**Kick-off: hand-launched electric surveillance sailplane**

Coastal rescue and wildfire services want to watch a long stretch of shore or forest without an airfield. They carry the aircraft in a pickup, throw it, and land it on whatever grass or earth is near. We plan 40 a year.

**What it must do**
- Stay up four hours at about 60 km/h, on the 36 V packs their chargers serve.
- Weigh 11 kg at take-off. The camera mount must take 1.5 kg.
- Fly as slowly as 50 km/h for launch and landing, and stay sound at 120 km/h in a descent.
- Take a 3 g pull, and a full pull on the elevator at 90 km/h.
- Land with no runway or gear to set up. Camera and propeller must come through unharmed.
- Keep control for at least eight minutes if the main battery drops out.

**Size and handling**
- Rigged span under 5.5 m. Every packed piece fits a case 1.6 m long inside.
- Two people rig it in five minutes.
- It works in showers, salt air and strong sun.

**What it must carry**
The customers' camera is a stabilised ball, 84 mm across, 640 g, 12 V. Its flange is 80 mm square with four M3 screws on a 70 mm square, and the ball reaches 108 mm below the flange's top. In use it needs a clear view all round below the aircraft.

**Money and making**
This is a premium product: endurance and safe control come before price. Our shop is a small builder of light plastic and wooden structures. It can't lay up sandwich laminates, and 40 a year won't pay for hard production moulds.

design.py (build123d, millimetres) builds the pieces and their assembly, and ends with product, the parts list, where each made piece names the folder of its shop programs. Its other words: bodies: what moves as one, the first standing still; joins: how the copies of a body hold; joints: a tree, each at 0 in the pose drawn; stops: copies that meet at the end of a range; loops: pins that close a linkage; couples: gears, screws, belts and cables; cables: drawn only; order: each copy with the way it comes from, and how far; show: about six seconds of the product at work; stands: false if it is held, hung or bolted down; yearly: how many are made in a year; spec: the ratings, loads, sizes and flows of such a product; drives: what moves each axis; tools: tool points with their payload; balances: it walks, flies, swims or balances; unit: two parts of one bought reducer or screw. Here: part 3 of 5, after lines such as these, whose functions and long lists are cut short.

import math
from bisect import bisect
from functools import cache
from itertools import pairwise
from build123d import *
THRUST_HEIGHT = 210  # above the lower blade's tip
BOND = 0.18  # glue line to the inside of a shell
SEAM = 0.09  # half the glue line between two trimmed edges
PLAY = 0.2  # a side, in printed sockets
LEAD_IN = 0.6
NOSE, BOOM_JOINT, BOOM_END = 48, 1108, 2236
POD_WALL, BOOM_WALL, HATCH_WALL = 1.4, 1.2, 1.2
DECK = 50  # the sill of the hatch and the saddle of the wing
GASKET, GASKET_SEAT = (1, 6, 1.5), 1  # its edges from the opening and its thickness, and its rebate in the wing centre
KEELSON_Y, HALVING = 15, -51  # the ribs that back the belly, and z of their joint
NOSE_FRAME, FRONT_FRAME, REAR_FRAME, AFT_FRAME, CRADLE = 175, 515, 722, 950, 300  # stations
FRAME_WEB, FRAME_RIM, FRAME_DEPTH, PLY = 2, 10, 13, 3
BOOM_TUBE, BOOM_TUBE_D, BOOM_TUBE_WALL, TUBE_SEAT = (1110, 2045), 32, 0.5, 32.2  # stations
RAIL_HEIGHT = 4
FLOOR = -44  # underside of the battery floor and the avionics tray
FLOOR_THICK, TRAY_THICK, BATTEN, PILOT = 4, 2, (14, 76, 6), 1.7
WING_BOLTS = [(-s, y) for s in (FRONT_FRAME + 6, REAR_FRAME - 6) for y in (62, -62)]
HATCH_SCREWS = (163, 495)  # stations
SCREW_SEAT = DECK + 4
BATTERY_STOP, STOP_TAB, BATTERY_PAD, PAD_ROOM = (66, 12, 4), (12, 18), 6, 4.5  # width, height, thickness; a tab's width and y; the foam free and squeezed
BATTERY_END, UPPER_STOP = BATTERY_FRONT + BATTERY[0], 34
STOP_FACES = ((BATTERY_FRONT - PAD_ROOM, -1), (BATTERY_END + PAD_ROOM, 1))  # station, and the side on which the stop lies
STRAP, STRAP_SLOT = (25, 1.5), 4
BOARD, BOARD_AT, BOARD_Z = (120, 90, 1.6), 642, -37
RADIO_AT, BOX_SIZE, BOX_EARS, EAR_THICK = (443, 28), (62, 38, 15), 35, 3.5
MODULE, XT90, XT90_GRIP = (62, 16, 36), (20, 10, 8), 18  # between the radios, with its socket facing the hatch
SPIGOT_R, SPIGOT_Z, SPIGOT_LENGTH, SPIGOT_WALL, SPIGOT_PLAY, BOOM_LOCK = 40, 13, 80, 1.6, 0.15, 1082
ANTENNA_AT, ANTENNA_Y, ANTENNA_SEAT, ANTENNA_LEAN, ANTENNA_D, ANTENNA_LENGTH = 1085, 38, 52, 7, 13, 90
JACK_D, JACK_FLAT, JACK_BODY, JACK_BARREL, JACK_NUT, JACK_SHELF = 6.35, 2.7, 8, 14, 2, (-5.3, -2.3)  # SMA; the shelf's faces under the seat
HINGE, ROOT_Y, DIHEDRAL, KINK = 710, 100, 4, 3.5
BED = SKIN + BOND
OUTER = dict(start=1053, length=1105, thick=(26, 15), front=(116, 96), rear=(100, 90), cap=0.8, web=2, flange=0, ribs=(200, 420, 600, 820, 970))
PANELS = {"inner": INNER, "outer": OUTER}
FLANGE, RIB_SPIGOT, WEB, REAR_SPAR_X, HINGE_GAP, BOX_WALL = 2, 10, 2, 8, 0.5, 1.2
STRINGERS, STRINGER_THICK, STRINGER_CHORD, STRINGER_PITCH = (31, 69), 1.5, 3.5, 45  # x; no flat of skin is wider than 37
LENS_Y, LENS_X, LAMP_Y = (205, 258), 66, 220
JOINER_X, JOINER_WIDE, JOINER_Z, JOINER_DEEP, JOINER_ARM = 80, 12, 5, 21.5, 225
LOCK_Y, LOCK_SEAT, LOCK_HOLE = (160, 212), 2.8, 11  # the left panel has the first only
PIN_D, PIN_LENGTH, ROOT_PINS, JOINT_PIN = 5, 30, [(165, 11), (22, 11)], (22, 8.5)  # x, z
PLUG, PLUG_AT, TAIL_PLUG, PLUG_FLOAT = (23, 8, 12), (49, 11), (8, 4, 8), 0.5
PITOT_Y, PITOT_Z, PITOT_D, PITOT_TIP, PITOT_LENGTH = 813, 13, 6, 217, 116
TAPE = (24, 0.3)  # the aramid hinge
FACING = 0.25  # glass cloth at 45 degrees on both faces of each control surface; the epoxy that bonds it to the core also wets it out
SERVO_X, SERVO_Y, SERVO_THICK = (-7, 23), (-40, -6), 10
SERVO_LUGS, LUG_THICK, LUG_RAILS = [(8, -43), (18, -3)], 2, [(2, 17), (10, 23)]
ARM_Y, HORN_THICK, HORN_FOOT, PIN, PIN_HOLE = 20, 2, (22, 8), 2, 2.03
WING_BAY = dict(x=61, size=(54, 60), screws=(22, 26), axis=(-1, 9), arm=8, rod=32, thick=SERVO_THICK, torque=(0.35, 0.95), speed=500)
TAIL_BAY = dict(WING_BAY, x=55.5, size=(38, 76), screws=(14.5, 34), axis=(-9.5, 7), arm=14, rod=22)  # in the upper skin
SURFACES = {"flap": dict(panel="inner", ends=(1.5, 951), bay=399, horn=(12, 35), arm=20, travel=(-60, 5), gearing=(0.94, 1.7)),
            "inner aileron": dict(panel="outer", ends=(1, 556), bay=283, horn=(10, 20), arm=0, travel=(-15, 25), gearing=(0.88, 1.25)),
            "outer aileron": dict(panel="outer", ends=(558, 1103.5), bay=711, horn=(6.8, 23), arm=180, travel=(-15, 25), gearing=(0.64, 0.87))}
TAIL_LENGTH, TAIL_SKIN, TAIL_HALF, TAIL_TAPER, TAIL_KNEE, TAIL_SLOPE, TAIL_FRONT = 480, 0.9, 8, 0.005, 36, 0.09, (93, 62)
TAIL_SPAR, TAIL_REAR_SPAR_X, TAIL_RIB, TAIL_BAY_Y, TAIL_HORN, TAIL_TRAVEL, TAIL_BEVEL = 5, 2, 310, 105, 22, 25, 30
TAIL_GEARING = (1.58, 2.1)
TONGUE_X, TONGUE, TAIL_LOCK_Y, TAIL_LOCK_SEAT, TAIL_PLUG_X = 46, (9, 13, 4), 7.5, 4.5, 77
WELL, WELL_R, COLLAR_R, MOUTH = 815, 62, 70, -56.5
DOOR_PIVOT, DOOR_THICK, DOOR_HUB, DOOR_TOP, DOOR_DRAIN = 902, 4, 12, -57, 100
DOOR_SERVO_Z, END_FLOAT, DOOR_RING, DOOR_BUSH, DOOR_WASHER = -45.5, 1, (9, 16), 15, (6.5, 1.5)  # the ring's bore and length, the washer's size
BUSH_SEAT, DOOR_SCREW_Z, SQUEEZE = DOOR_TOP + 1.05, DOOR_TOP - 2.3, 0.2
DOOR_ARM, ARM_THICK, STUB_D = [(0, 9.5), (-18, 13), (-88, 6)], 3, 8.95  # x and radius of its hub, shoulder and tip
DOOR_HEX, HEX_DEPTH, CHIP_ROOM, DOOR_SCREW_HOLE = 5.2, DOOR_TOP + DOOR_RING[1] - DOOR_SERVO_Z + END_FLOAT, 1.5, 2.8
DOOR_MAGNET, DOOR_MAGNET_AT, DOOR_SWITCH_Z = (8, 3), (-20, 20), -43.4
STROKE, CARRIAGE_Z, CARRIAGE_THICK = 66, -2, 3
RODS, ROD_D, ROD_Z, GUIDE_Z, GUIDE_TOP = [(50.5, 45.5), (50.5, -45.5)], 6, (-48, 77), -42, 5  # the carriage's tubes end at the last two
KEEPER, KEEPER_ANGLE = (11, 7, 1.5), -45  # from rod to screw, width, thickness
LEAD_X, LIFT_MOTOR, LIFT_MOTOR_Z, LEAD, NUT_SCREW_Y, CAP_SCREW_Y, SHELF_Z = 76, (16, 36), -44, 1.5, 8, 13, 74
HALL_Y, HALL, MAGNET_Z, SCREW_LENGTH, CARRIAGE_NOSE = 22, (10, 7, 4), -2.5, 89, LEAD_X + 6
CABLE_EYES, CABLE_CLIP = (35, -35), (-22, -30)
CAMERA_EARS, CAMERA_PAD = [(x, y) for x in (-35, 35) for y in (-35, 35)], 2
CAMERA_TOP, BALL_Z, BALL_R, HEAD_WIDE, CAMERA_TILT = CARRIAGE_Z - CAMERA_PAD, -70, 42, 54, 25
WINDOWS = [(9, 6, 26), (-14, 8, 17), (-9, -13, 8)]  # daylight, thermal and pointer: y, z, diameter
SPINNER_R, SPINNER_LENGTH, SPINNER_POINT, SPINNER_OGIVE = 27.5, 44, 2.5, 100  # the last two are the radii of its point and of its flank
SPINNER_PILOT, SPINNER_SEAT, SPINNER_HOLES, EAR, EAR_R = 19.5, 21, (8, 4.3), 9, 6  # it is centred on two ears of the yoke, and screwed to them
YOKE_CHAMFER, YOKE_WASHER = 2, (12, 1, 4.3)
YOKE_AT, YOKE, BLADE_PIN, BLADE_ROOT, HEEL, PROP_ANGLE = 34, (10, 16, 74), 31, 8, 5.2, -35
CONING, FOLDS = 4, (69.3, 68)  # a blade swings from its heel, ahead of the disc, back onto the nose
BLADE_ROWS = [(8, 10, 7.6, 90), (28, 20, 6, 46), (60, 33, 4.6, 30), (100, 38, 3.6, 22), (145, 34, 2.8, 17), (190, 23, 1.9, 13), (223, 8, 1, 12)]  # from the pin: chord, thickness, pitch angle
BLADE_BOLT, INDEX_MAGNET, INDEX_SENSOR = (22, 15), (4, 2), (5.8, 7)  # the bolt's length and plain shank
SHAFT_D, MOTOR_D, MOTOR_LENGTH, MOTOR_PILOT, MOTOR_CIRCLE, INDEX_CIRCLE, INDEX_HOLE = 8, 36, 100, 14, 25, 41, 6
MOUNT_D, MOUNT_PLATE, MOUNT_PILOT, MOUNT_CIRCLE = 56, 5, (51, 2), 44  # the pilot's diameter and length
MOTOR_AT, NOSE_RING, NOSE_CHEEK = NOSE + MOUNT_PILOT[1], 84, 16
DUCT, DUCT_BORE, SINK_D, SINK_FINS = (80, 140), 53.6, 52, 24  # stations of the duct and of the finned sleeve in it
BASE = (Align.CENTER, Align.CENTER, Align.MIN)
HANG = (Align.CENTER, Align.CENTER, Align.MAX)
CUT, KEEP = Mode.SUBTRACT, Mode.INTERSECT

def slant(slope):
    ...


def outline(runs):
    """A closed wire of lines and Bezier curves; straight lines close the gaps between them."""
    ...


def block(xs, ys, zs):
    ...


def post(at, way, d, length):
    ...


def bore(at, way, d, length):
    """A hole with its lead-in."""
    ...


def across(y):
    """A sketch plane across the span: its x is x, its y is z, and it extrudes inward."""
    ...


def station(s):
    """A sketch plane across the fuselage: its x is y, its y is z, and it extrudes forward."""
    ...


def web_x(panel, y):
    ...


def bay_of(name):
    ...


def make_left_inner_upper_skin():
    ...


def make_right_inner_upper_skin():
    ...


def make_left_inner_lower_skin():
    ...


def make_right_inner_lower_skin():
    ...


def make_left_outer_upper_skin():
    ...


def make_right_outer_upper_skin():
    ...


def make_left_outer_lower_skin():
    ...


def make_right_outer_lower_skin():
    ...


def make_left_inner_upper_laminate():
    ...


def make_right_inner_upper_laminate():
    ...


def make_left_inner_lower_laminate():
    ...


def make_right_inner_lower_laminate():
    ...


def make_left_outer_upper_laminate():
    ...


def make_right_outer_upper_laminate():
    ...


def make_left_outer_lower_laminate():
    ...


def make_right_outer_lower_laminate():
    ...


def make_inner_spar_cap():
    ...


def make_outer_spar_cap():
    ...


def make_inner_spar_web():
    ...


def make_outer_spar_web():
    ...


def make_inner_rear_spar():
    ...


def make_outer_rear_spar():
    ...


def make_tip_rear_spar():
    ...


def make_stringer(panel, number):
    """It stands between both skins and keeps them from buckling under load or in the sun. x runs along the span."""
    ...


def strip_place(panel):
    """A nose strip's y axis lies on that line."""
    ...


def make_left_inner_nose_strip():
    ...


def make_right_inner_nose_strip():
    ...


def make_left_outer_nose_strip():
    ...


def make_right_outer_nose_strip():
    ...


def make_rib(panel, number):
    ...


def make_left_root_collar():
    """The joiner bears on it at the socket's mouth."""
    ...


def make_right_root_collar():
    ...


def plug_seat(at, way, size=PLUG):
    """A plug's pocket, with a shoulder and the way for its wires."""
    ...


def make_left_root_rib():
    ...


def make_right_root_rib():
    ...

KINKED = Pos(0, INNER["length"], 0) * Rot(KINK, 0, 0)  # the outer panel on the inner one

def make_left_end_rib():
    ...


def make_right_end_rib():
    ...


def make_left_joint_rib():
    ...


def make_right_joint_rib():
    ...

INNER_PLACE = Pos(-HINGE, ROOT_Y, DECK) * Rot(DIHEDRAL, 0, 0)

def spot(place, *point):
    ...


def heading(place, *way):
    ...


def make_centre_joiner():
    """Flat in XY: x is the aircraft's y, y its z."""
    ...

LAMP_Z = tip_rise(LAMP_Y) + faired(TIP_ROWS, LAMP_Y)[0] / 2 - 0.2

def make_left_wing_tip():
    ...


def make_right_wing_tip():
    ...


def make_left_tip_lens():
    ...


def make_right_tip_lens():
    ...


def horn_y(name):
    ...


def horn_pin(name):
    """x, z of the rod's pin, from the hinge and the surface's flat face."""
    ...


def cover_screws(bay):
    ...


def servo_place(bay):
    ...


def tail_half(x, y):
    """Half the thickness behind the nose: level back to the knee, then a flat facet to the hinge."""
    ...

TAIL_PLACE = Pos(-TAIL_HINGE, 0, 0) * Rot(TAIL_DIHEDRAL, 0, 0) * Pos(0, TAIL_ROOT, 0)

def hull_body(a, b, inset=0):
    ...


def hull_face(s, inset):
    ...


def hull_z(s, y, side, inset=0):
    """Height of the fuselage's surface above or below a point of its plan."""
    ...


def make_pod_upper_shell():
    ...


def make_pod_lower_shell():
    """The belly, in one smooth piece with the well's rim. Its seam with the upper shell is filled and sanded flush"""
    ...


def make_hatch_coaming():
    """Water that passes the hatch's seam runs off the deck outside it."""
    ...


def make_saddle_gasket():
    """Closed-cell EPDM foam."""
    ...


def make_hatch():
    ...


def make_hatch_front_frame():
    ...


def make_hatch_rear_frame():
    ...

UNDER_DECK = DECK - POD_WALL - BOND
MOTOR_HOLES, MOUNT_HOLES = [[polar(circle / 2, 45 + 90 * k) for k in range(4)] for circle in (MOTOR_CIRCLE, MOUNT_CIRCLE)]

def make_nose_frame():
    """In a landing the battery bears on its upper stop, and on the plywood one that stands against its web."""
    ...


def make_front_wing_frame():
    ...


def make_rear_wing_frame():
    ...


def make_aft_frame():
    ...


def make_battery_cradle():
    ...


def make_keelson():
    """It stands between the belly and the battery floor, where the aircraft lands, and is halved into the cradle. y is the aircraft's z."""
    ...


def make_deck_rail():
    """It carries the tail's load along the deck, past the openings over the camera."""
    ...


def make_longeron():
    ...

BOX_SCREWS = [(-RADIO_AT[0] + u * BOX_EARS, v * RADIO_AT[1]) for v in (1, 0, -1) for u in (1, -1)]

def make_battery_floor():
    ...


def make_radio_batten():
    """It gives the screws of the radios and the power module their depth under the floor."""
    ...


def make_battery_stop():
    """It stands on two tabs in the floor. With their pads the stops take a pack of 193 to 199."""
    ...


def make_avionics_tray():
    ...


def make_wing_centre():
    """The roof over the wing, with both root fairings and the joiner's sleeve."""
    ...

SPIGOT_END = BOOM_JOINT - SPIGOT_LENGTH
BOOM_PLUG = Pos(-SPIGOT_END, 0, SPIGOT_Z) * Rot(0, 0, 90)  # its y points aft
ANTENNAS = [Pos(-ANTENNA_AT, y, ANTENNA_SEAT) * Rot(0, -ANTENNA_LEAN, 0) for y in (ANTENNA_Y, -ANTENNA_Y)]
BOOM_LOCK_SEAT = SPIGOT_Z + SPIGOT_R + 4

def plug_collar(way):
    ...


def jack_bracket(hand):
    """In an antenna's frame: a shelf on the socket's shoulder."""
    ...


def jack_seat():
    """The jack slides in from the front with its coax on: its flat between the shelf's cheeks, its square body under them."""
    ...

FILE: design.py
def make_boom_socket():
    inset, aft = POD_WALL + BOND, (-1, 0, 0)
    with BuildPart() as part:
        add(hull_body(BOOM_JOINT - 14, BOOM_JOINT, inset))
        add(hull_body(BOOM_JOINT - 15, BOOM_JOINT - 2.5, inset + 1.3), mode=CUT)
        with BuildSketch(station(SPIGOT_END)):
            add(hull_face(SPIGOT_END, inset - 0.04))
            with Locations((ANTENNA_Y, ANTENNA_SEAT - 5), (-ANTENNA_Y, ANTENNA_SEAT - 5), (34, -26), (-34, -26)):
                Circle(7, mode=CUT)
            with Locations((0, SPIGOT_Z + 22), (0, SPIGOT_Z - 22)):
                SlotOverall(44, 20, mode=CUT)
        extrude(amount=FRAME_WEB)
        add(post((-SPIGOT_END, 0, SPIGOT_Z), aft, 2 * (SPIGOT_R + SPIGOT_PLAY + SPIGOT_WALL), SPIGOT_LENGTH - 1))
        add(block((-SPIGOT_END, -BOOM_JOINT + 1), (-4, 4), (SPIGOT_Z - SPIGOT_R - 4, SPIGOT_Z - SPIGOT_R)))
        add(post((-BOOM_LOCK, 0, SPIGOT_Z + SPIGOT_R - 2), (0, 0, 1), 12, hull_z(BOOM_LOCK + 6, 6, 1, inset + 0.3) - SPIGOT_Z - SPIGOT_R + 2))
        add([plug_collar(-1), *(place * jack_bracket(hand) for place, hand in zip(ANTENNAS, (1, -1)))])
        add(bore((-BOOM_JOINT, 0, SPIGOT_Z), (1, 0, 0), 2 * (SPIGOT_R + SPIGOT_PLAY), SPIGOT_LENGTH), mode=CUT)
        add(block((-SPIGOT_END, -BOOM_JOINT), (-2 - PLAY, 2 + PLAY), (SPIGOT_Z - SPIGOT_R - 2.4, SPIGOT_Z)), mode=CUT)  # keyway
        add(BOOM_PLUG * plug_seat((0, 0, 0), -1), mode=CUT)
        add(post((-BOOM_LOCK, 0, BOOM_LOCK_SEAT), (0, 0, 1), 8.4, 30), mode=CUT)
        add(post((-BOOM_LOCK, 0, SPIGOT_Z), (0, 0, 1), 4.5, 50), mode=CUT)
        for place in ANTENNAS:
            add([place * room for room in jack_seat()], mode=CUT)
    return part.part


def make_boom_spigot():
    """It runs on into the boom, where two rings hold it against the tail's bending, and a ribbed hub takes the boom tube."""
    inset, aft, inside = BOOM_WALL + BOND, (-1, 0, 0), 30
    end = BOOM_JOINT + inside
    with BuildPart() as sleeve:
        add(hull_body(BOOM_JOINT, BOOM_JOINT + inside, inset))
        add(hull_body(BOOM_JOINT + 2.5, BOOM_JOINT + inside - FRAME_WEB, inset + 1.3), mode=CUT)
        with BuildSketch(station(BOOM_JOINT + inside)):
            with Locations((0, SPIGOT_Z)), PolarLocations(SPIGOT_R + 6, 6):
                Circle(3.5)  # lets the powder out
        extrude(amount=FRAME_WEB + 1, mode=CUT)
    with BuildPart() as part:
        add(post((-SPIGOT_END, 0, SPIGOT_Z), aft, 2 * SPIGOT_R, SPIGOT_LENGTH + inside - 1))
        chamfer(part.edges().sort_by(Axis.X)[-1], 1)
        add(sleeve.part)
        add(block((-SPIGOT_END - 2, -BOOM_JOINT - 1), (-2, 2), (SPIGOT_Z - SPIGOT_R - 2, SPIGOT_Z - SPIGOT_R + 1)))  # key
        add(post((-SPIGOT_END - FRAME_WEB, 0, SPIGOT_Z), aft, 2 * (SPIGOT_R - SPIGOT_WALL), SPIGOT_LENGTH + inside), mode=CUT)
        with BuildSketch(station(SPIGOT_END + 3)):
            with Locations((0, SPIGOT_Z + 22), (0, SPIGOT_Z - 22)):
                SlotOverall(44, 20)
        extrude(amount=4, mode=CUT)
        add(post((-end, 0, SPIGOT_Z), (1, 0, 0), 2 * SPIGOT_R - 1, BOX_WALL))
        add(post((-end, 0, 0), (1, 0, 0), TUBE_SEAT + 2 * BOX_WALL, end - BOOM_TUBE[0]))
        add(block((-end, -BOOM_TUBE[0]), (-BOX_WALL / 2, BOX_WALL / 2), (SPIGOT_Z - SPIGOT_R + 1, SPIGOT_Z + SPIGOT_R - 1)))
        add(block((-end, -BOOM_TUBE[0]), (3 - SPIGOT_R, SPIGOT_R - 3), (-BOX_WALL / 2, BOX_WALL / 2)))
        add(post((-end, 0, 0), (1, 0, 0), TUBE_SEAT, end - BOOM_TUBE[0]), mode=CUT)
        add([plug_collar(1), post((-BOOM_LOCK, 0, SPIGOT_Z + SPIGOT_R - 0.6), (0, 0, -1), 11, 8)])
        add(BOOM_PLUG * plug_seat((0, 0, 0), 1), mode=CUT)
        add(post((-BOOM_LOCK, 0, SPIGOT_Z + SPIGOT_R), (0, 0, -1), 5, 6.2), mode=CUT)
        add(post((-BOOM_LOCK, 0, SPIGOT_Z + SPIGOT_R), (0, 0, -1), 4.4, 10), mode=CUT)
    return part.part


# ---------------------------------------------------------------- camera bay; these pieces have x = 0 at the well's middle

PIVOT_X = WELL - DOOR_PIVOT
BAY_FRONT = WELL - REAR_FRAME - FRAME_WEB
DOOR_SERVO = Location(Plane((PIVOT_X, 0, DOOR_SERVO_Z), x_dir=(0, -1, 0), z_dir=(1, 0, 0)))  # its output points down, and its screws face the well
CAP_Z = LIFT_MOTOR_Z + LIFT_MOTOR[1] - 12
CARRIAGE_TOP = CARRIAGE_Z + CARRIAGE_THICK
HALL_Z = (MAGNET_Z, MAGNET_Z + STROKE)
KEEPERS = [Pos(x, y, ROD_Z[1]) * Rot(0, 0, hand * KEEPER_ANGLE) for (x, y), hand in zip(RODS, (1, -1))]


def make_bay_frame():
    half, up = LIFT_MOTOR[0] / 2, (0, 0, 1)
    with BuildPart() as part:
        with BuildSketch(Plane.XZ):  # the mouth, the collar in the belly and the liner
            Polygon((WELL_R + 0.8, MOUTH), (COLLAR_R - 0.8, MOUTH), (COLLAR_R, MOUTH + 0.8), (COLLAR_R, -43), (COLLAR_R - 0.8, -42), (COLLAR_R - 0.8, 0),
                    (COLLAR_R - 2, 0), (COLLAR_R - 2, MOUTH + 2), (WELL_R, MOUTH + 2), (WELL_R, MOUTH + 0.8), align=None)
        revolve(axis=Axis.Z)
        add(block((40, 100), (-80, 80), (-43, 10)), mode=CUT)
        add(block((60, BAY_FRONT), (-31, 31), (LIFT_MOTOR_Z - 4, LIFT_MOTOR_Z)))
        for hand in (1, -1):  # posts
            add(block((BAY_FRONT - 2.5, BAY_FRONT), (hand * 18, hand * 31), (LIFT_MOTOR_Z, SHELF_Z)))
            add(block((BAY_FRONT - 11, BAY_FRONT), (hand * 29, hand * 31), (LIFT_MOTOR_Z, SHELF_Z)))
        with BuildSketch(Plane.XY.offset(SHELF_Z)):
            Polygon((BAY_FRONT, -31), (BAY_FRONT, 31), (RODS[0][0] + 3, RODS[0][1] + 4), (RODS[0][0] - 4, RODS[0][1]), (62, 20), (62, -20),
                    (RODS[1][0] - 4, RODS[1][1]), (RODS[1][0] + 3, RODS[1][1] - 4), align=None)
            with Locations((LEAD_X + 3, 0)):
                RectangleRounded(18, 2 * NUT_SCREW_Y + 7, 3.5, mode=CUT)  # for a driver, and to lift the lead screw out
        extrude(amount=ROD_Z[1] - SHELF_Z)
        for x, y in RODS:
            add([post((x, y, GUIDE_Z), (0, 0, -1), 11, GUIDE_Z - ROD_Z[0] + 2), post((x, y, ROD_Z[1]), (0, 0, -1), 11, ROD_Z[1] - GUIDE_TOP - 1 - STROKE)])
        for place in KEEPERS:
            add(place * post((KEEPER[0], 0, 0), (0, 0, -1), KEEPER[1], 7))
            add(place * post((KEEPER[0], 0, 0), (0, 0, -1), PILOT, 7), mode=CUT)
        add(block((LEAD_X - half - 2, LEAD_X + half - 0.1), (-CAP_SCREW_Y - 3.5, CAP_SCREW_Y + 3.5), (CAP_Z - 5, CAP_Z + 5)))  # the motor's cradle
        add(block((LEAD_X - half - 2, LEAD_X + half - 0.1), (-half - 2, half + 2), (LIFT_MOTOR_Z, LIFT_MOTOR_Z + LIFT_MOTOR[1] + 2)))
        add(post((PIVOT_X, 0, BUSH_SEAT), up, 22, -43 - BUSH_SEAT))  # the door's bearing
        add(block((PIVOT_X, 1 - COLLAR_R), (-9, 9), (-47.5, -43)))
        add(block((PIVOT_X - 8.5, -WELL_R), (-27, 11), (-46, 1)) - post((0, 0, -50), up, 2 * COLLAR_R - 3, 60))  # the door servo's niche
        add(block((PIVOT_X - SERVO_THICK / 2 - PLAY, 0), (-25, 9), (-43, 2)), mode=CUT)
        add(block((PIVOT_X - SERVO_THICK / 2 - PLAY, 0), (-22, -14), (-46, 0)), mode=CUT)
        add(block((PIVOT_X + DOOR_MAGNET_AT[0] - HALL[0] / 2 - 1, PIVOT_X + 8), (9.5, DOOR_MAGNET_AT[1] + HALL[1] / 2 + 1), (DOOR_SWITCH_Z, DOOR_SWITCH_Z + 2.5)))  # for the door's switch
        for x in CABLE_EYES:  # they keep the looms off the carriage
            with BuildSketch(Plane.YZ.offset(x)):
                with Locations((62, 18.5), (-62, 18.5)):
                    RectangleRounded(18, 41, 3)
                with Locations((62, 19.5), (-62, 19.5)):
                    RectangleRounded(14, 35, 2, mode=CUT)
            extrude(amount=1.2, both=True)
        for x, y in SERVO_LUGS:
            add(DOOR_SERVO * post((x, y, -LUG_THICK / 2), (0, 0, -1), 5.4, 6.5))
            add(DOOR_SERVO * post((x, y, -LUG_THICK / 2), (0, 0, -1), 1.7, 7), mode=CUT)
        add(post((0, 0, MOUTH + 2), up, 2 * WELL_R, 40), mode=CUT)
        add(block((LEAD_X - half, BAY_FRONT), (-half - 0.1, half + 0.1), (LIFT_MOTOR_Z, LIFT_MOTOR_Z + LIFT_MOTOR[1] + 0.1)), mode=CUT)
        add(block((LEAD_X - 4, BAY_FRONT), (-4, 4), (LIFT_MOTOR_Z, 0)), mode=CUT)
        for hand in (1, -1):
            add(post((LEAD_X + half, hand * CAP_SCREW_Y, CAP_Z), (-1, 0, 0), 2.3, 9), mode=CUT)
        for x, y in RODS:
            add(bore((x, y, GUIDE_Z), (0, 0, -1), ROD_D + PLAY, GUIDE_Z - ROD_Z[0]), mode=CUT)
            add(bore((x, y, ROD_Z[1]), (0, 0, -1), ROD_D + PLAY, 12), mode=CUT)
        add(post((PIVOT_X, 0, MOUTH), up, DOOR_HUB + 2.3, 17), mode=CUT)
        add(block((PIVOT_X, 0), (-4, 4), (DOOR_SERVO_Z - 0.5, -40)), mode=CUT)  # the servo's output enters from the well
    return part.part


def make_motor_cap():
    with BuildPart() as part:
        with BuildSketch():
            SlotCenterToCenter(2 * CAP_SCREW_Y, 8, rotation=90)
            with Locations((0, CAP_SCREW_Y), (0, -CAP_SCREW_Y)):
                Circle(3.2 / 2, mode=CUT)
        extrude(amount=2.5)
    return part.part


@cache
def make_rod_keeper():
    """With it off, the guide rod draws out upward and frees the carriage."""
    with BuildPart() as part:
        with BuildSketch():
            with Locations((KEEPER[0] / 2, 0)):
                SlotCenterToCenter(*KEEPER[:2])
            with Locations((KEEPER[0], 0)):
                Circle(2.4 / 2, mode=CUT)
        extrude(amount=KEEPER[2])
    return part.part


def make_carriage():
    """Ribs run from each guide tube aft along the camera and forward to the nut."""
    rod, edge = RODS[0]
    with BuildPart() as part:
        with BuildSketch(Plane.XY.offset(CARRIAGE_Z)) as plan:
            Polygon((-41, -edge), (rod, -edge), (CARRIAGE_NOSE, -20), (CARRIAGE_NOSE, 20), (rod, edge), (-41, edge), align=None)
            fillet(plan.vertices().group_by(Axis.X)[0], 4)
            Circle(24, mode=CUT)
        extrude(amount=CARRIAGE_THICK)
        with BuildSketch(across(edge), across(CARRIAGE_THICK - edge)):
            Polygon((-36, CARRIAGE_Z - 3), (rod, GUIDE_Z + 8), (rod, CARRIAGE_Z), (-36, CARRIAGE_Z), align=None)
        extrude(amount=CARRIAGE_THICK)
        with BuildSketch(Plane.XY.offset(CARRIAGE_Z)):
            Polygon((rod - 4, edge), (LEAD_X - 2, 11), (LEAD_X + 2, 11), (rod, edge), align=None)
            mirror(about=Plane.XZ)
        extrude(amount=-9)
        add(block((41, 44), (-42, 42), (CARRIAGE_Z, CARRIAGE_TOP + 3.5)))
        add(block((LEAD_X - 5, CARRIAGE_NOSE), (-12, 12), (CARRIAGE_Z - 3, CARRIAGE_Z)))
        add(block((LEAD_X - 4, CARRIAGE_NOSE), (HALL_Y - 3.5, HALL_Y + 3.5), (2 * MAGNET_Z - CARRIAGE_TOP, CARRIAGE_TOP)))
        with BuildSketch(across(CABLE_CLIP[1])):  # the camera's leads are tied into it
            with Locations((CABLE_CLIP[0], CARRIAGE_TOP)):
                RectangleRounded(12, 11, 2)
                Rectangle(9, 8, mode=CUT)
                Rectangle(12, 11, align=(Align.CENTER, Align.MAX), mode=CUT)
        extrude(amount=2, both=True)
        with Locations(Pos(0, 0, GUIDE_TOP)), Locations(*RODS):
            Cylinder(6.5, GUIDE_TOP - GUIDE_Z - 1, align=HANG)
            Cylinder((ROD_D + 2.3) / 2, 100, mode=CUT)  # the bushes are bonded with the rods in them
        with Locations(Pos(0, 0, CAMERA_TOP)), Locations(*CAMERA_EARS):
            Cylinder(4.2, 8, align=BASE)
            Cylinder(4 / 2, 6, align=BASE, mode=CUT)
            Cylinder(3.3 / 2, 9, align=BASE, mode=CUT)
        with BuildSketch(Plane.XY.offset(-10)):  # the nut goes in from the front
            with Locations((CARRIAGE_NOSE, 0)):
                SlotCenterToCenter(12, 8.3)
        extrude(amount=20, mode=CUT)
        for hand in (1, -1):
            add(post((LEAD_X, hand * NUT_SCREW_Y, CARRIAGE_TOP), (0, 0, -1), 1.7, 8), mode=CUT)
        add(post((CARRIAGE_NOSE, HALL_Y, MAGNET_Z), (-1, 0, 0), 4.2, 2), mode=CUT)  # the magnet's pole faces the Hall switches
    return part.part


@cache
def make_guide_rod():
    with BuildPart() as part:
        Cylinder(ROD_D / 2, ROD_Z[1] - ROD_Z[0], align=BASE)
    return part.part


def camera_flange():
    with BuildSketch() as plan:
        RectangleRounded(80, 80, 5)
        with Locations(*CAMERA_EARS):
            Circle(3.4 / 2, mode=CUT)
    return plan.sketch


def door_plan(inset):
    """A disc that covers the well, drawn out to the pivot at the origin; open, it lies aft."""
    big, small = COLLAR_R - inset, 12 - inset
    u, v = (big - small) / -PIVOT_X, math.sqrt(1 - ((big - small) / PIVOT_X) ** 2)
    with BuildSketch() as plan:
        with BuildLine():
            ThreePointArc((PIVOT_X + big * u, big * v), (PIVOT_X - big, 0), (PIVOT_X + big * u, -big * v))
            ThreePointArc((small * u, small * v), (small, 0), (small * u, -small * v))
            for hand in (1, -1):
                Line((PIVOT_X + big * u, hand * big * v), (small * u, hand * small * v))
        make_face()
    return plan.sketch


def arm_plan(grow):
    """Hub, shoulder and tip, joined by their tangents."""
    with BuildSketch() as plan:
        for (a, r), (b, q) in pairwise((x, r + grow) for x, r in DOOR_ARM):
            u = (q - r) / (a - b)
            v = math.sqrt(1 - u * u)
            Polygon((a + r * u, r * v), (b + q * u, q * v), (b + q * u, -q * v), (a + r * u, -r * v), align=None)
        for x, r in DOOR_ARM:
            with Locations((x, 0)):
                Circle(r + grow)
    return plan.sketch


def make_door():
    """The arm is let into its top, and a magnet tells the frame's Hall switch when it stands open."""
    with BuildPart() as part:
        with BuildSketch(Plane.XY.offset(DOOR_TOP)):
            add(door_plan(0))
        extrude(amount=-DOOR_THICK)
        fillet(part.edges().group_by(Axis.Z)[0], 2.5)
        with BuildSketch(Plane.XY.offset(DOOR_TOP)):
            with Locations((PIVOT_X, 0)):
                Circle(WELL_R)
                for angle in (0, 60, 120):
                    Rectangle(2 * WELL_R + 2, 4, rotation=angle + 30, mode=CUT)
            add(arm_plan(2.5), mode=CUT)
        extrude(amount=1.8 - DOOR_THICK, mode=CUT)
        with BuildSketch(Plane.XY.offset(DOOR_TOP)):
            add(arm_plan(PLAY))
        extrude(amount=-ARM_THICK - SEAM, mode=CUT)
        add(post((*DOOR_MAGNET_AT, DOOR_TOP), (0, 0, -1), DOOR_MAGNET[0] + PLAY, DOOR_MAGNET[1]), mode=CUT)
        add([post((x, 0, DOOR_TOP), (0, 0, -1), DOOR_WASHER[0] + 0.5, 10) for x in (0, -DOOR_DRAIN)], mode=CUT)
    return part.part


WASHER_SEAT = DOOR_SCREW_Z + DOOR_WASHER[1] - SQUEEZE


def make_door_arm():
    """The door's backbone and pivot in one piece. A rubber washer draws it up against the bush's flange.
    Its hexagon has end float, so that no blow from below reaches the servo."""
    top, down = DOOR_TOP + DOOR_RING[1], (0, 0, -1)
    with BuildPart() as part:
        with BuildSketch(Plane.XY.offset(DOOR_TOP)):
            add(arm_plan(0))
        extrude(amount=-ARM_THICK)
        add(post((0, 0, top), down, STUB_D, DOOR_RING[1]))
        chamfer(part.edges().sort_by(Axis.Z)[-1], LEAD_IN / 2)
        with BuildSketch(Plane.XY.offset(top)):
            RegularPolygon(DOOR_HEX / 2, 6, major_radius=False, rotation=90)
        extrude(amount=-HEX_DEPTH, mode=CUT)
        add(post((0, 0, top), down, DOOR_HEX - 0.2, HEX_DEPTH + CHIP_ROOM), mode=CUT)
        add(post((0, 0, top), down, DOOR_SCREW_HOLE, 30), mode=CUT)
        add(post((0, 0, WASHER_SEAT), down, DOOR_WASHER[0] + 0.5, 10), mode=CUT)
    return part.part


# ---------------------------------------------------------------- propeller; these pieces have their axis along z, forward

def make_motor_mount():
    """The firewall, screwed to the motor frame. It is of laminate, so that the motor's heat stays out of the nose's glue."""
    with BuildPart() as part:
        Cylinder(MOUNT_PILOT[0] / 2, MOUNT_PILOT[1], align=BASE)
        with Locations((0, 0, MOUNT_PLATE)):
            Cylinder(MOUNT_D / 2, MOUNT_PLATE - MOUNT_PILOT[1], align=HANG)
        Cylinder(MOTOR_PILOT / 2 + 0.025, MOUNT_PLATE, align=BASE, mode=CUT)
        with Locations(*MOTOR_HOLES, *MOUNT_HOLES):
            Cylinder(3.4 / 2, MOUNT_PLATE, align=BASE, mode=CUT)
        with Locations((0, INDEX_CIRCLE / 2)):
            Cylinder(INDEX_HOLE / 2, MOUNT_PLATE, align=BASE, mode=CUT)
    return part.part


YOKE_FRONT, YOKE_REAR = YOKE[0] / 2 - YOKE_AT, -YOKE[0] / 2 - YOKE_AT
SPINNER_BORE = [(SPINNER_R - 1.5, -SPINNER_LENGTH), (23.8, YOKE_REAR), (SPINNER_PILOT, YOKE_REAR), (SPINNER_PILOT, YOKE_FRONT), (18.5, YOKE_FRONT), (15.5, -21.5), (10, -13)]  # r, z


def spinner_shoulder():
    """r, z at which the round of the point runs into the flank."""
    centre, rim = Vector(0, -SPINNER_POINT), Vector(SPINNER_R, -SPINNER_LENGTH)
    apart, reach = (rim - centre).length, SPINNER_OGIVE - SPINNER_POINT
    turn = math.degrees(math.acos((apart ** 2 + reach ** 2 - SPINNER_OGIVE ** 2) / (2 * apart * reach)))
    return tuple(centre - (rim - centre).normalized().rotate(Axis.Z, -turn) * SPINNER_POINT)[:2]


def make_spinner():
    """A pointed cone, closed at its tip. It straddles the yoke, and two sunk screws hold it from the sides."""
    with BuildPart() as part:
        with BuildSketch(Plane.XZ):
            with BuildLine():
                RadiusArc((0, 0), spinner_shoulder(), SPINNER_POINT)
                RadiusArc(spinner_shoulder(), (SPINNER_R, -SPINNER_LENGTH), SPINNER_OGIVE)
                Polyline((SPINNER_R, -SPINNER_LENGTH), *SPINNER_BORE, (0, SPINNER_BORE[-1][1]), (0, 0))
            make_face()
        revolve(axis=Axis.Z)
        add(block((-40, 40), (-YOKE[1] / 2 - 0.1, YOKE[1] / 2 + 0.1), (YOKE_FRONT, -60)), mode=CUT)
        for hand in (1, -1):
            for y, d in zip((SPINNER_SEAT, 0), SPINNER_HOLES):
                add(post((0, hand * y, -YOKE_AT), (0, hand, 0), d, SPINNER_R), mode=CUT)
    return part.part


def yoke_plan():
    """The bar for the blades, crossed by the ears for the spinner."""
    with BuildSketch() as plan:
        Circle(SPINNER_PILOT - 0.03)
        Rectangle(EAR, 2 * SPINNER_R, mode=KEEP)
        Rectangle(YOKE[2], YOKE[1])
        fillet([v for v in plan.vertices() if abs(v.X) < EAR and abs(v.Y) < YOKE[1] / 2 + 1], EAR_R)
    return plan.sketch


def make_yoke():
    """Its length lies along x, the blade pins along y."""
    thick, wide, long = YOKE
    with BuildPart() as part:
        extrude(yoke_plan(), amount=thick / 2, both=True)
        chamfer([e for e in part.edges().filter_by(Axis.Y) if abs(e.center().X) > BLADE_PIN], YOKE_CHAMFER)
        Cylinder(SHAFT_D / 2 + 0.01, thick, mode=CUT)
        for hand in (1, -1):
            add(block((hand * (BLADE_PIN - HEEL), hand * long), (-BLADE_ROOT / 2 - 0.1, BLADE_ROOT / 2 + 0.1), (-thick, thick)), mode=CUT)
            add(post((hand * BLADE_PIN, -wide, 0), (0, 1, 0), 3.05, 2 * wide), mode=CUT)
            add(post((hand * INDEX_CIRCLE / 2, 0, -thick / 2), (0, 0, 1), INDEX_MAGNET[0] + 0.1, INDEX_MAGNET[1]), mode=CUT)
            add(post((0, 0, 0), (0, hand, 0), 4, SPINNER_R), mode=CUT)  # M4: for the spinner's screws and, under one, the set screw on the shaft's flat
    return part.part


@cache
def make_blade():
    """A standard folding blade, root 8 on a pin of 3. The pin is the origin and the blade points along x; its heel stops it open.
    It pulls toward +z as it moves toward +y: its round edge leads, and lies ahead of the sharp one."""
    def section(x, chord, thick, angle):
        rim = [[(-0.4, 0), (-0.4, 0.75), (0.2, 0.75), (0.6, 0.06)], [(0.6, -0.06), (0.2, -0.55), (-0.4, -0.55), (-0.4, 0)]]
        turn = Pos(x, 0, 0) * Rot(180 + angle, 0, 0)
        return outline([[tuple(spot(turn, 0, (u - 0.1 * (angle > 60)) * chord, -v * thick)) for u, v in run] for run in rim])

    eye, heel = HEEL - PLAY, [tuple(spot(Rot(0, 0, -CONING), -HEEL, z, 0))[:2] for z in (4.2, 0)]
    with BuildPart() as part:
        with BuildSketch(across(0)):
            with BuildLine():
                RadiusArc((-eye, 0), (0, -eye), -eye)
                Polyline((0, -eye), (BLADE_ROWS[0][0] + 1, -HEEL), (BLADE_ROWS[0][0] + 1, HEEL), (-4, HEEL), *heel, (-eye, 0))
            make_face()
            Circle(3.05 / 2, mode=CUT)
        extrude(amount=BLADE_ROOT / 2, both=True)
        add(Solid.make_loft([section(*row) for row in BLADE_ROWS]))
    return part.part


# ---------------------------------------------------------------- bought parts

def make_motor():
    with BuildPart() as part:
        Cylinder(MOTOR_D / 2, MOTOR_LENGTH, align=HANG)
        chamfer(part.edges().filter_by(GeomType.CIRCLE), 1)
        Cylinder(MOTOR_PILOT / 2, 2, align=BASE)
        for z in (-30, -40, -46, -52, -58, -64, -70, -76, -82, -88):
            with Locations((0, 0, z)):
                Torus(MOTOR_D / 2, 0.8, mode=CUT)
        Cylinder(SHAFT_D / 2 + 0.03, 40, mode=CUT)
        with PolarLocations(MOTOR_CIRCLE / 2, 4, 45):
            Cylinder(3 / 2, 7, align=HANG, mode=CUT)
    return part.part


def make_motor_sink():
    with BuildPart() as part:
        with BuildSketch():
            Circle(MOTOR_D / 2 + 1)
            with PolarLocations(SINK_D / 2, SINK_FINS, 180 / SINK_FINS):
                Rectangle((SINK_D - MOTOR_D) / 2, 0.9, align=(Align.MAX, Align.CENTER))
            Circle(MOTOR_D / 2 + 0.05, mode=CUT)
        extrude(amount=DUCT[0] - DUCT[1])
    return part.part


def make_o_ring(bore_d, cord):
    with BuildPart() as part:
        Torus((bore_d + cord) / 2, cord / 2)
    return part.part


SHAFT_SHOULDER = MOTOR_AT - YOKE_AT - YOKE[0] / 2
SHAFT_END = SHAFT_SHOULDER + YOKE[0] - 0.5


def make_motor_shaft():
    with BuildPart() as part:
        add([post((0, 0, -20), (0, 0, 1), SHAFT_D, 20 + SHAFT_END), post((0, 0, 2.1), (0, 0, 1), 11, SHAFT_SHOULDER - 2.1)])
        add(block((-5, 5), (SHAFT_D / 2 - 0.5, 5), (SHAFT_SHOULDER + 1, SHAFT_END)), mode=CUT)
        add(post((0, 0, SHAFT_END), (0, 0, -1), 4, 12), mode=CUT)
    return part.part


def make_camera_base():
    with BuildPart() as part:
        with BuildSketch(Plane.XY.offset(CAMERA_TOP)):
            add(camera_flange())
        extrude(amount=-2.5)
        add(post((0, 0, CAMERA_TOP), (0, 0, -1), 72, 15))
        add(post((0, 0, CAMERA_TOP - 5), (0, 0, -1), 30.1, 10), mode=CUT)
    return part.part


def make_camera_yoke():
    """The ball's centre is the origin."""
    top = CAMERA_TOP - 15.3 - BALL_Z
    with BuildPart() as part:
        with BuildSketch(Plane.XZ):
            with BuildLine():
                RadiusArc((0, -BALL_R), (BALL_R, 0), -BALL_R)
                Polyline((BALL_R, 0), (BALL_R, top - 14), (37, top), (15, top), (15, top + 10), (0, top + 10), (0, -BALL_R))
            make_face()
        revolve(axis=Axis.Z)
        with BuildSketch(across(0)):
            Circle(BALL_R + 0.6)
            Polygon((-60, -60), (60, -60), (60, 34), (-60, 34), align=None)
        extrude(amount=HEAD_WIDE / 2 + 0.4, both=True, mode=CUT)
        for hand in (1, -1):
            add(post((0, hand * (BALL_R - 3), 0), (0, hand, 0), 34, 5), mode=CUT)
        add(post((0, -HEAD_WIDE / 2 - 6, 0), (0, 1, 0), 16.1, HEAD_WIDE + 12), mode=CUT)
    return part.part


HEAD_FACE = 32


def make_camera_head():
    with BuildPart() as part:
        Sphere(BALL_R)
        add(block((-60, HEAD_FACE), (-HEAD_WIDE / 2, HEAD_WIDE / 2), (-60, 60)), mode=KEEP)
        add(post((0, -HEAD_WIDE / 2 - 5.9, 0), (0, 1, 0), 16, HEAD_WIDE + 11.8))
        for y, z, d in WINDOWS:
            add(post((HEAD_FACE, y, z), (-1, 0, 0), d, 3), mode=CUT)
    return part.part


def make_lift_motor():
    with BuildPart() as part:
        Cylinder(LIFT_MOTOR[0] / 2 - 0.2, LIFT_MOTOR[1] - 1, align=BASE)
        add(block(*[(-LIFT_MOTOR[0] / 2, LIFT_MOTOR[0] / 2)] * 2, (LIFT_MOTOR[1] - 18, LIFT_MOTOR[1])))
        add(post((0, 0, LIFT_MOTOR[1]), (0, 0, -1), 5.06, 8), mode=CUT)
    return part.part


def make_lift_nut():
    with BuildPart() as part:
        with BuildSketch():
            SlotCenterToCenter(2 * NUT_SCREW_Y, 9, rotation=90)
            with Locations((0, NUT_SCREW_Y), (0, -NUT_SCREW_Y)):
                Circle(2.4 / 2, mode=CUT)
        extrude(amount=2)
        Cylinder(4, 6, align=HANG)
        Cylinder(5.1 / 2, 20, mode=CUT)
    return part.part


def make_door_servo_output():
    with BuildPart() as part:
        add(post((0, SERVO_Y[1] - 6, 0), (0, 1, 0), 5, 6.8))
        with BuildSketch(across(0)):
            RegularPolygon(2.5, 6, major_radius=False)
        extrude(amount=5.4)
        add(post((0, 0, 0), (0, -1, 0), 2.5, 8), mode=CUT)
    return part.part


@cache
def make_box(size, radius=2):
    with BuildPart() as part:
        Box(*size, align=BASE)
        fillet(part.edges().filter_by(Axis.Z), radius)
    return part.part


def box_ears():
    with BuildPart() as part:
        Box(2 * BOX_EARS + 8, 10, EAR_THICK, align=BASE)
        with GridLocations(2 * BOX_EARS, 0, 2, 1):
            Cylinder(2.4 / 2, EAR_THICK, align=BASE, mode=CUT)
    return part.part


def make_finned_box(size, ears=False):
    with BuildPart() as part:
        add(make_box(size))
        with Locations((0, 0, size[2])), GridLocations(0, 4, 1, int(size[1] / 4) - 1):
            Box(size[0] - 12, 2, 3, align=HANG, mode=CUT)
        if ears:
            add(box_ears())
    return part.part


def make_power_module():
    with BuildPart() as part:
        add([make_box(MODULE), box_ears()])
        with Locations((0, 0, MODULE[2])):
            Box(*XT90, align=HANG, mode=CUT)
    return part.part


def make_battery_plug():
    with BuildPart() as part:
        Box(XT90[0] + 0.04, XT90[1] + 0.04, XT90[2], align=HANG)  # XT90, tight in its socket
        Box(XT90[0] + 2, XT90[1] + 1, XT90_GRIP, align=BASE)
    return part.part


@cache
def make_strap(pack, wide):
    with BuildPart() as part:
        with BuildSketch(Plane.YZ):
            Rectangle(pack[1] + 2 * STRAP[1], pack[2] + FLOOR_THICK + 2 * STRAP[1])
            Rectangle(pack[1], pack[2] + FLOOR_THICK, mode=CUT)
        extrude(amount=wide / 2, both=True)
    return part.part


@cache
def make_plug(size, male):
    """The mating face is y = 0 and the body lies behind it, in -y. One end is keyed.
    The socket's contacts float with the plug's nose, further than pins and joiners have play, so it carries no load."""
    wide, high, long = size
    grow = 0 if male else PLUG_FLOAT
    with BuildPart() as part:
        add(block((-wide / 2, wide / 2), (-long, 0), (-high / 2, high / 2)))
        with BuildSketch(across(0)):
            u, v = wide / 2 - 1.2 + grow, high / 2 - 1.1 + grow
            Polygon((-u, -v), (u - v + grow / 2, -v), (u + grow / 2, 0), (u - v + grow / 2, v), (-u, v), align=None)
        extrude(amount=-long / 2 if male else long / 2 + 0.5, mode=Mode.ADD if male else CUT)
        if male:
            chamfer(part.faces().sort_by(Axis.Y)[-1].edges(), 0.4)
    return part.part


@cache
def make_antenna_jack():
    """SMA, 1/4-36, with its crimp barrel pointing forward."""
    shoulder, half = JACK_SHELF[0], JACK_BODY / 2
    with BuildPart() as part:
        add(post((0, 0, shoulder), (0, 0, 1), JACK_D, 7 - shoulder))
        add(block((-half, half), (JACK_FLAT, half), JACK_SHELF), mode=CUT)
        add([block((-half, half), (-half, half), (shoulder - JACK_BODY, shoulder)), post((0, 0, shoulder - half), (1, 0, 0), 4, JACK_BARREL)])
    return part.part


@cache
def make_antenna():
    with BuildPart() as part:
        Cylinder(ANTENNA_D / 2, ANTENNA_LENGTH, align=BASE)
        fillet(part.edges().sort_by(Axis.Z)[-1], 5)
        Cylinder(JACK_D / 2, 8, align=BASE, mode=CUT)
    return part.part


def make_pitot():
    with BuildPart() as part:
        Cylinder(PITOT_D / 2, PITOT_LENGTH, align=HANG)
        fillet(part.edges().sort_by(Axis.Z)[-1], 2)
        Cylinder(0.8, 20, align=HANG, mode=CUT)
    return part.part


def make_arming_switch():
    with BuildPart() as part:
        Cylinder(6, 18, align=HANG)
        Cylinder(7, 1.5, align=BASE)
        Cylinder(4.5, 2.2, align=BASE)
    return part.part


@cache
def make_panel_nut(d, flats, thick):
    with BuildPart() as part:
        with BuildSketch():
            RegularPolygon(flats / 2, 6, major_radius=False)
            Circle(d / 2, mode=CUT)
        extrude(amount=-thick)
    return part.part


@cache
def make_lock_nut():
    with BuildPart() as part:
        with BuildSketch():
            RegularPolygon(2.75, 6, major_radius=False)
        extrude(amount=2.4)
        Cylinder(2.5, 4, align=BASE)
        Cylinder(1.5, 4, align=BASE, mode=CUT)
    return part.part


@cache
def make_lamp():
    with BuildPart() as part:
        Cylinder(1.5, 5.15, align=BASE)
        fillet(part.edges().sort_by(Axis.Z)[-1], 1.4)
        Cylinder(1.9, 1, align=BASE)
        Box(3, 0.5, 4, align=HANG)
    return part.part


@cache
def make_round(d, length, hole=0, align=BASE):
    with BuildPart() as part:
        Cylinder(d / 2, length, align=align)
        if hole:
            Cylinder(hole / 2, length, align=align, mode=CUT)
    return part.part


@cache
def make_dowel(d=PIN_D, length=PIN_LENGTH):
    with BuildPart() as part:
        Cylinder(d / 2, length, align=BASE)
        chamfer(part.edges().filter_by(GeomType.CIRCLE), 0.5)
    return part.part


@cache
def make_bush(d, length, flange):
    """The flange's underside is z = 0."""
    with BuildPart() as part:
        Cylinder(flange / 2, 1, align=BASE)
        Cylinder(d / 2 + 1, length - 1, align=HANG)
        Cylinder(d / 2 + 0.03, 2 * length, mode=CUT)
    return part.part


HEADS = {"ISO4762": {3: (5.5, 3), 4: (7, 4), 5: (8.5, 5)}, "ISO7380": {2.5: (4.7, 1.4), 3: (5.7, 1.65), 4: (7.6, 2.2)},
         "TAPPING": {2.2: (4.2, 1.8), 2.9: (5.5, 2.4)}, "WOOD": {2: (4, 1)}}


@cache
def make_screw(kind, d, length):
    wide, high = HEADS[kind][d]
    with BuildPart() as part:
        if kind == "WOOD":
            Cone(d / 2, wide / 2, high, align=HANG)
        else:
            Cylinder(wide / 2, high, align=BASE)
            fillet(part.edges().sort_by(Axis.Z)[-1], 0.3 if kind == "ISO4762" else 0.7 * high)
        Cylinder(d / 2, length, align=HANG)
        chamfer(part.edges().sort_by(Axis.Z)[0], 0.12 * d if kind.startswith("ISO") else 0.38 * d)
        with BuildSketch(Plane.XY.offset(0 if kind == "WOOD" else high)):
            if kind.startswith("ISO"):
                RegularPolygon(0.4 * d if kind == "ISO4762" else 0.31 * d, 6, major_radius=False)
            else:
                Rectangle(d, 0.25 * d)
                Rectangle(0.25 * d, d)
        extrude(amount=-0.55 * high, mode=CUT)
    return part.part


# ---------------------------------------------------------------- places; the left hand's come first

POD = Pos(0, 0, THRUST_HEIGHT)
FLIP, SPIN, FORWARD, UPRIGHT = Rot(180, 0, 0), Rot(0, 0, 180), Rot(0, 90, 0), Rot(90, 0, 0)


def right(place):
    """The mirror image of a place on the left."""
    (x, y, z), (a, b, c) = place.position, place.orientation
    return Location((x, -y, z), (-a, b, -c))


def both(*places, turn=Location()):
    """turn lays a symmetric piece onto its own mirror image."""
    return [*places, *(right(p) * turn for p in places)]


def edgewise(x, sweep=0):
    """A flat piece that stands across the aircraft: its x runs to the left, its y upward."""
    return Location(Plane((x, 0, 0), x_dir=(sweep, 1, 0), z_dir=(1, -sweep, 0)))

WING = {"inner": POD * INNER_PLACE, "outer": POD * INNER_PLACE * KINKED}
TIP, TAIL, BAY = WING["outer"] * Pos(0, OUTER["length"], 0), POD * TAIL_PLACE, POD * Pos(-WELL, 0, 0)


def cap_places(panel):
    (root, end), cap = PANELS[panel]["thick"], PANELS[panel]["cap"]
    upper = Pos(0, 0, root - BED - cap / 2) * Rot(slant((end - root) / PANELS[panel]["length"]), 0, 0)
    return both(WING[panel] * Pos(0, 0, BED + cap / 2), WING[panel] * upper, turn=FLIP)


def web_places(panel):
    return both(WING[panel] * edgewise(web_x(panel, 0), web_x(panel, 1) - web_x(panel, 0)), turn=FLIP)


def rear_spar_places(panel):
    return both(WING[panel] * edgewise(REAR_SPAR_X + WEB / 2), turn=FLIP)


def stringer_places(panel, k):
    return both(WING[panel] * edgewise(STRINGERS[k]), turn=FLIP)


def rib_places(panel, k):
    return both(WING[panel] * Pos(0, PANELS[panel]["ribs"][k], 0) * UPRIGHT, turn=FLIP)


def lug_screws(servo, turn=Location()):
    return [servo * Pos(x, y, 0) * turn * Pos(0, 0, LUG_THICK / 2) for x, y in SERVO_LUGS]


def control(name):
    """Where the pieces of a left surface's drive lie. The hinge is the y axis of the tape."""
    if name == "ruddervator":
        face = TAIL * Location(Plane((0, 0, tail_half(0, 0)), x_dir=(1, 0, TAIL_SLOPE), z_dir=(-TAIL_SLOPE, TAIL_TAPER, 1)))
        above, below = (TAIL * Pos(0, 0, side * tail_half(TAIL_KNEE, 0)) * Rot(-side * slant(TAIL_TAPER), 0, 0) for side in (1, -1))
        cover = above * Pos(TAIL_BAY["x"], TAIL_BAY_Y, 0) * FLIP
        servo = cover * Pos(0, -2 * ARM_Y, 0) * servo_place(TAIL_BAY) * FLIP
        at = dict(surface=face * FLIP, tape=face * Pos(0, 0, TAPE[1] / 2), horn=face * Pos(0, horn_y(name), 0) * FLIP, flat=face * Pos(0, 0, -FACING / 2),
                  fairing=below * Pos(0, horn_y(name), -SEAM), lug_screws=lug_screws(servo, FLIP))
        lean, gearing, travel = 180, TAIL_GEARING, (-TAIL_TRAVEL, TAIL_TRAVEL)
    else:
        row = SURFACES[name]
        face = WING[row["panel"]]
        cover = face * Pos(WING_BAY["x"], row["bay"], 0)
        servo = cover * servo_place(bay_of(name))
        at = dict(surface=face, tape=face * Pos(0, 0, -TAPE[1] / 2), horn=face * Pos(0, horn_y(name), 0), flat=face * Pos(0, 0, FACING / 2),
                  lug_screws=lug_screws(servo))
        lean, gearing, travel = row["arm"], row["gearing"], row["travel"]
    bay = bay_of(name)
    arm = servo * Rot(0, lean, 0)
    a, b = spot(arm, 0, 0, bay["arm"]), spot(at["horn"], horn_pin(name)[0], 0, horn_pin(name)[1])
    link = Location(Plane(a, x_dir=b - a, z_dir=(b - a).cross(heading(face, 0, 1, 0))))
    long = (b - a).length
    return dict(at, core=at["surface"] * Pos(0, 0, FACING), cover=cover, servo=servo, arm=arm, clevises=[link, link * Pos(long, 0, 0) * SPIN],
                rod=link * Pos((long + bay["rod"]) / 2, 0, 0) * FORWARD, cover_screws=[cover * Pos(x, y, 0) * FLIP for x, y in cover_screws(bay)],
                gearing=gearing, travel=travel)


CONTROLS = {name: control(name) for name in (*SURFACES, "ruddervator")}
FLAP, INNER_AILERON, OUTER_AILERON, RUDDERVATOR = CONTROLS.values()
AILERONS, WING_CONTROLS, ALL_CONTROLS = [INNER_AILERON, OUTER_AILERON], [FLAP, INNER_AILERON, OUTER_AILERON], list(CONTROLS.values())
WING_PLUGS = [WING[panel] * Pos(PLUG_AT[0], 0, PLUG_AT[1]) for panel in WING]
TAIL_LOCK = TAIL * Pos(TONGUE_X, TAIL_LOCK_Y, 0)
PINS = [*(WING["inner"] * Pos(x, PIN_LENGTH / 2, z) for x, z in ROOT_PINS), WING["outer"] * Pos(JOINT_PIN[0], PIN_LENGTH / 2, JOINT_PIN[1])]
LOCKS = [WING["inner"] * Pos(JOINER_X, y, LOCK_SEAT) * FLIP for y in LOCK_Y]
LAMP = TIP * Pos(LENS_X - 1, LAMP_Y, LAMP_Z) * FORWARD
ON_FLOOR = POD * Pos(0, 0, FLOOR + FLOOR_THICK)
ON_RADIOS = ON_FLOOR * Pos(-RADIO_AT[0], 0, 0)
BATTERY_PADS = [POD * Pos(-s, 0, z + BATTERY_STOP[1] / 2) * Rot(0, 90 * way, 0)
                for (s, way), z in zip((*STOP_FACES, STOP_FACES[0]), (FLOOR + FLOOR_THICK, FLOOR + FLOOR_THICK, UPPER_STOP))]
ON_BOARD = POD * Pos(-BOARD_AT, 0, BOARD_Z)
DOOR = BAY * Pos(PIVOT_X, 0, 0)
BALL = BAY * Pos(0, 0, BALL_Z)
HEAD = BALL * Rot(0, CAMERA_TILT, 0)
CAP = BAY * Pos(LEAD_X + LIFT_MOTOR[0] / 2, 0, CAP_Z) * FORWARD
NUT = BAY * Pos(LEAD_X, 0, CARRIAGE_TOP)
MOTOR = POD * Pos(-MOTOR_AT, 0, 0) * FORWARD
ROTOR = POD * Rot(PROP_ANGLE, 0, 0) * FORWARD
HUB = ROTOR * Pos(0, 0, -YOKE_AT)
BLADES = [HUB * turn * Pos(BLADE_PIN, 0, 0) for turn in (Location(), SPIN)]  # their bolts go in from opposite sides, so that the rotor balances

if __name__ == "__main__":
    assembly = Compound(children=[
        POD * make_pod_lower_shell(),  # Pod lower shell-1
        POD * make_pod_upper_shell(),  # Pod upper shell-1
        POD * make_nose_frame(),  # Nose frame-1
        POD * make_front_wing_frame(),  # Front wing frame-1
        POD * make_rear_wing_frame(),  # Rear wing frame-1
        POD * edgewise(-AFT_FRAME) * make_aft_frame(),  # Aft frame-1
        POD * edgewise(-CRADLE) * make_battery_cradle(),  # Battery cradle-1
        *[POD * Pos(0, y, 0) * UPRIGHT * make_keelson() for y in (KEELSON_Y, -KEELSON_Y)],  # Keelson
        *[p * make_longeron() for p in both(POD, turn=FLIP)],  # Longeron
        *[p * make_deck_rail() for p in both(POD * Pos(0, 0, UNDER_DECK - RAIL_HEIGHT / 2), turn=FLIP)],  # Deck rail
        POD * Pos(0, 0, FLOOR + FLOOR_THICK / 2) * make_battery_floor(),  # Battery floor-1
        *[POD * Pos(x, 0, FLOOR - BATTEN[2] / 2) * make_radio_batten() for x, _ in BOX_SCREWS[:2]],  # Radio batten
        *[ON_FLOOR * edgewise(-s - way * BATTERY_STOP[2] / 2) * make_battery_stop() for s, way in STOP_FACES],  # Battery stop
        *[p * make_box((BATTERY_STOP[1], BATTERY_STOP[0], BATTERY_PAD), 1) for p in BATTERY_PADS],  # Battery pad
        POD * Pos(0, 0, DECK) * make_hatch_coaming(),  # Hatch coaming-1
        POD * Pos(0, 0, DECK + GASKET[2] / 2) * make_saddle_gasket(),  # Saddle gasket-1
        POD * make_avionics_tray(),  # Avionics tray-1
        POD * make_boom_socket(),  # Boom socket-1
        POD * make_hatch(),  # Hatch-1
        POD * make_hatch_front_frame(),  # Hatch front frame-1
        POD * make_hatch_rear_frame(),  # Hatch rear frame-1
        *[POD * Pos(-s, 0, UNDER_DECK) * make_round(5, 6, 4, HANG) for s in HATCH_SCREWS],  # Hatch insert
        *[POD * Pos(-s, 0, SCREW_SEAT) * make_screw("ISO4762", 4, 12) for s in HATCH_SCREWS],  # Hatch screw
        POD * make_wing_centre(),  # Wing centre-1
        *[POD * Pos(x, y, UNDER_DECK) * make_round(6, 8, 5, HANG) for x, y in WING_BOLTS],  # Wing insert
        *[POD * Pos(x, y, SCREW_SEAT) * make_screw("ISO4762", 5, 16) for x, y in WING_BOLTS],  # Wing bolt
        POD * edgewise(JOINER_X - HINGE) * make_centre_joiner(),  # Centre joiner-1
        *[p * make_screw("ISO7380", 3, 8) for p in (LOCKS[0], *map(right, LOCKS))],  # Wing lock

        WING["inner"] * make_left_inner_lower_skin(),  # Left inner lower skin-1
        WING["inner"] * make_left_inner_upper_skin(),  # Left inner upper skin-1
        WING["inner"] * make_left_inner_lower_laminate(),  # Left inner lower laminate-1
        WING["inner"] * make_left_inner_upper_laminate(),  # Left inner upper laminate-1
        WING["inner"] * make_left_root_rib(),  # Left root rib-1
        WING["inner"] * make_left_root_collar(),  # Left root collar-1
        WING["inner"] * make_left_end_rib(),  # Left end rib-1
        right(WING["inner"]) * make_right_inner_lower_skin(),  # Right inner lower skin-1
        right(WING["inner"]) * make_right_inner_upper_skin(),  # Right inner upper skin-1
        right(WING["inner"]) * make_right_inner_lower_laminate(),  # Right inner lower laminate-1
        right(WING["inner"]) * make_right_inner_upper_laminate(),  # Right inner upper laminate-1
        right(WING["inner"]) * make_right_root_rib(),  # Right root rib-1
        right(WING["inner"]) * make_right_root_collar(),  # Right root collar-1
        right(WING["inner"]) * make_right_end_rib(),  # Right end rib-1
        *[p * make_inner_spar_cap() for p in cap_places("inner")],  # Inner spar cap
        *[p * make_inner_spar_web() for p in web_places("inner")],  # Inner spar web
        *[p * make_inner_rear_spar() for p in rear_spar_places("inner")],  # Inner rear spar
        *[p * make_stringer("inner", 0) for p in stringer_places("inner", 0)],  # Inner rear stringer
        *[p * make_stringer("inner", 1) for p in stringer_places("inner", 1)],  # Inner front stringer
        WING["inner"] * strip_place("inner") * make_left_inner_nose_strip(),  # Left inner nose strip-1
        right(WING["inner"] * strip_place("inner")) * make_right_inner_nose_strip(),  # Right inner nose strip-1
        *[p * make_rib("inner", 0) for p in rib_places("inner", 0)],  # Inner rib A
        *[p * make_rib("inner", 1) for p in rib_places("inner", 1)],  # Inner rib B
        *[p * make_rib("inner", 2) for p in rib_places("inner", 2)],  # Inner rib C
        WING["inner"] * Pos(PITOT_TIP, PITOT_Y, PITOT_Z) * FORWARD * make_pitot(),  # Pitot probe-1
        *[p * make_dowel() for p in both(*(pin * UPRIGHT for pin in PINS))],  # Locating pin
        *[p * make_plug(PLUG, False) for p in (*both(*WING_PLUGS, turn=FLIP), POD * BOOM_PLUG)],  # Loom socket
        *[p * FLIP * make_plug(PLUG, True) for p in (*both(*WING_PLUGS, turn=FLIP), POD * BOOM_PLUG)],  # Loom plug

        WING["outer"] * make_left_outer_lower_skin(),  # Left outer lower skin-1
        WING["outer"] * make_left_outer_upper_skin(),  # Left outer upper skin-1
        WING["outer"] * make_left_outer_lower_laminate(),  # Left outer lower laminate-1
        WING["outer"] * make_left_outer_upper_laminate(),  # Left outer upper laminate-1
        WING["outer"] * make_left_joint_rib(),  # Left joint rib-1
        TIP * make_left_wing_tip(),  # Left wing tip-1
        TIP * make_left_tip_lens(),  # Left tip lens-1
        right(WING["outer"]) * make_right_outer_lower_skin(),  # Right outer lower skin-1
        right(WING["outer"]) * make_right_outer_upper_skin(),  # Right outer upper skin-1
        right(WING["outer"]) * make_right_outer_lower_laminate(),  # Right outer lower laminate-1
        right(WING["outer"]) * make_right_outer_upper_laminate(),  # Right outer upper laminate-1
        right(WING["outer"]) * make_right_joint_rib(),  # Right joint rib-1
        right(TIP) * make_right_wing_tip(),  # Right wing tip-1
        right(TIP) * make_right_tip_lens(),  # Right tip lens-1
        *[p * make_lamp() for p in both(LAMP)],  # Position lamp
        *[p * make_outer_spar_cap() for p in cap_places("outer")],  # Outer spar cap
        *[p * make_outer_spar_web() for p in web_places("outer")],  # Outer spar web
        *[p * make_outer_rear_spar() for p in rear_spar_places("outer")],  # Outer rear spar
        *[p * make_tip_rear_spar() for p in rear_spar_places("outer")],  # Tip rear spar
        *[p * make_stringer("outer", 0) for p in stringer_places("outer", 0)],  # Outer rear stringer
        *[p * make_stringer("outer", 1) for p in stringer_places("outer", 1)],  # Outer front stringer
        WING["outer"] * strip_place("outer") * make_left_outer_nose_strip(),  # Left outer nose strip-1
        right(WING["outer"] * strip_place("outer")) * make_right_outer_nose_strip(),  # Right outer nose strip-1
        *[p * make_rib("outer", 0) for p in rib_places("outer", 0)],  # Outer rib A
        *[p * make_rib("outer", 1) for p in rib_places("outer", 1)],  # Outer rib B
        *[p * make_rib("outer", 2) for p in rib_places("outer", 2)],  # Outer rib C
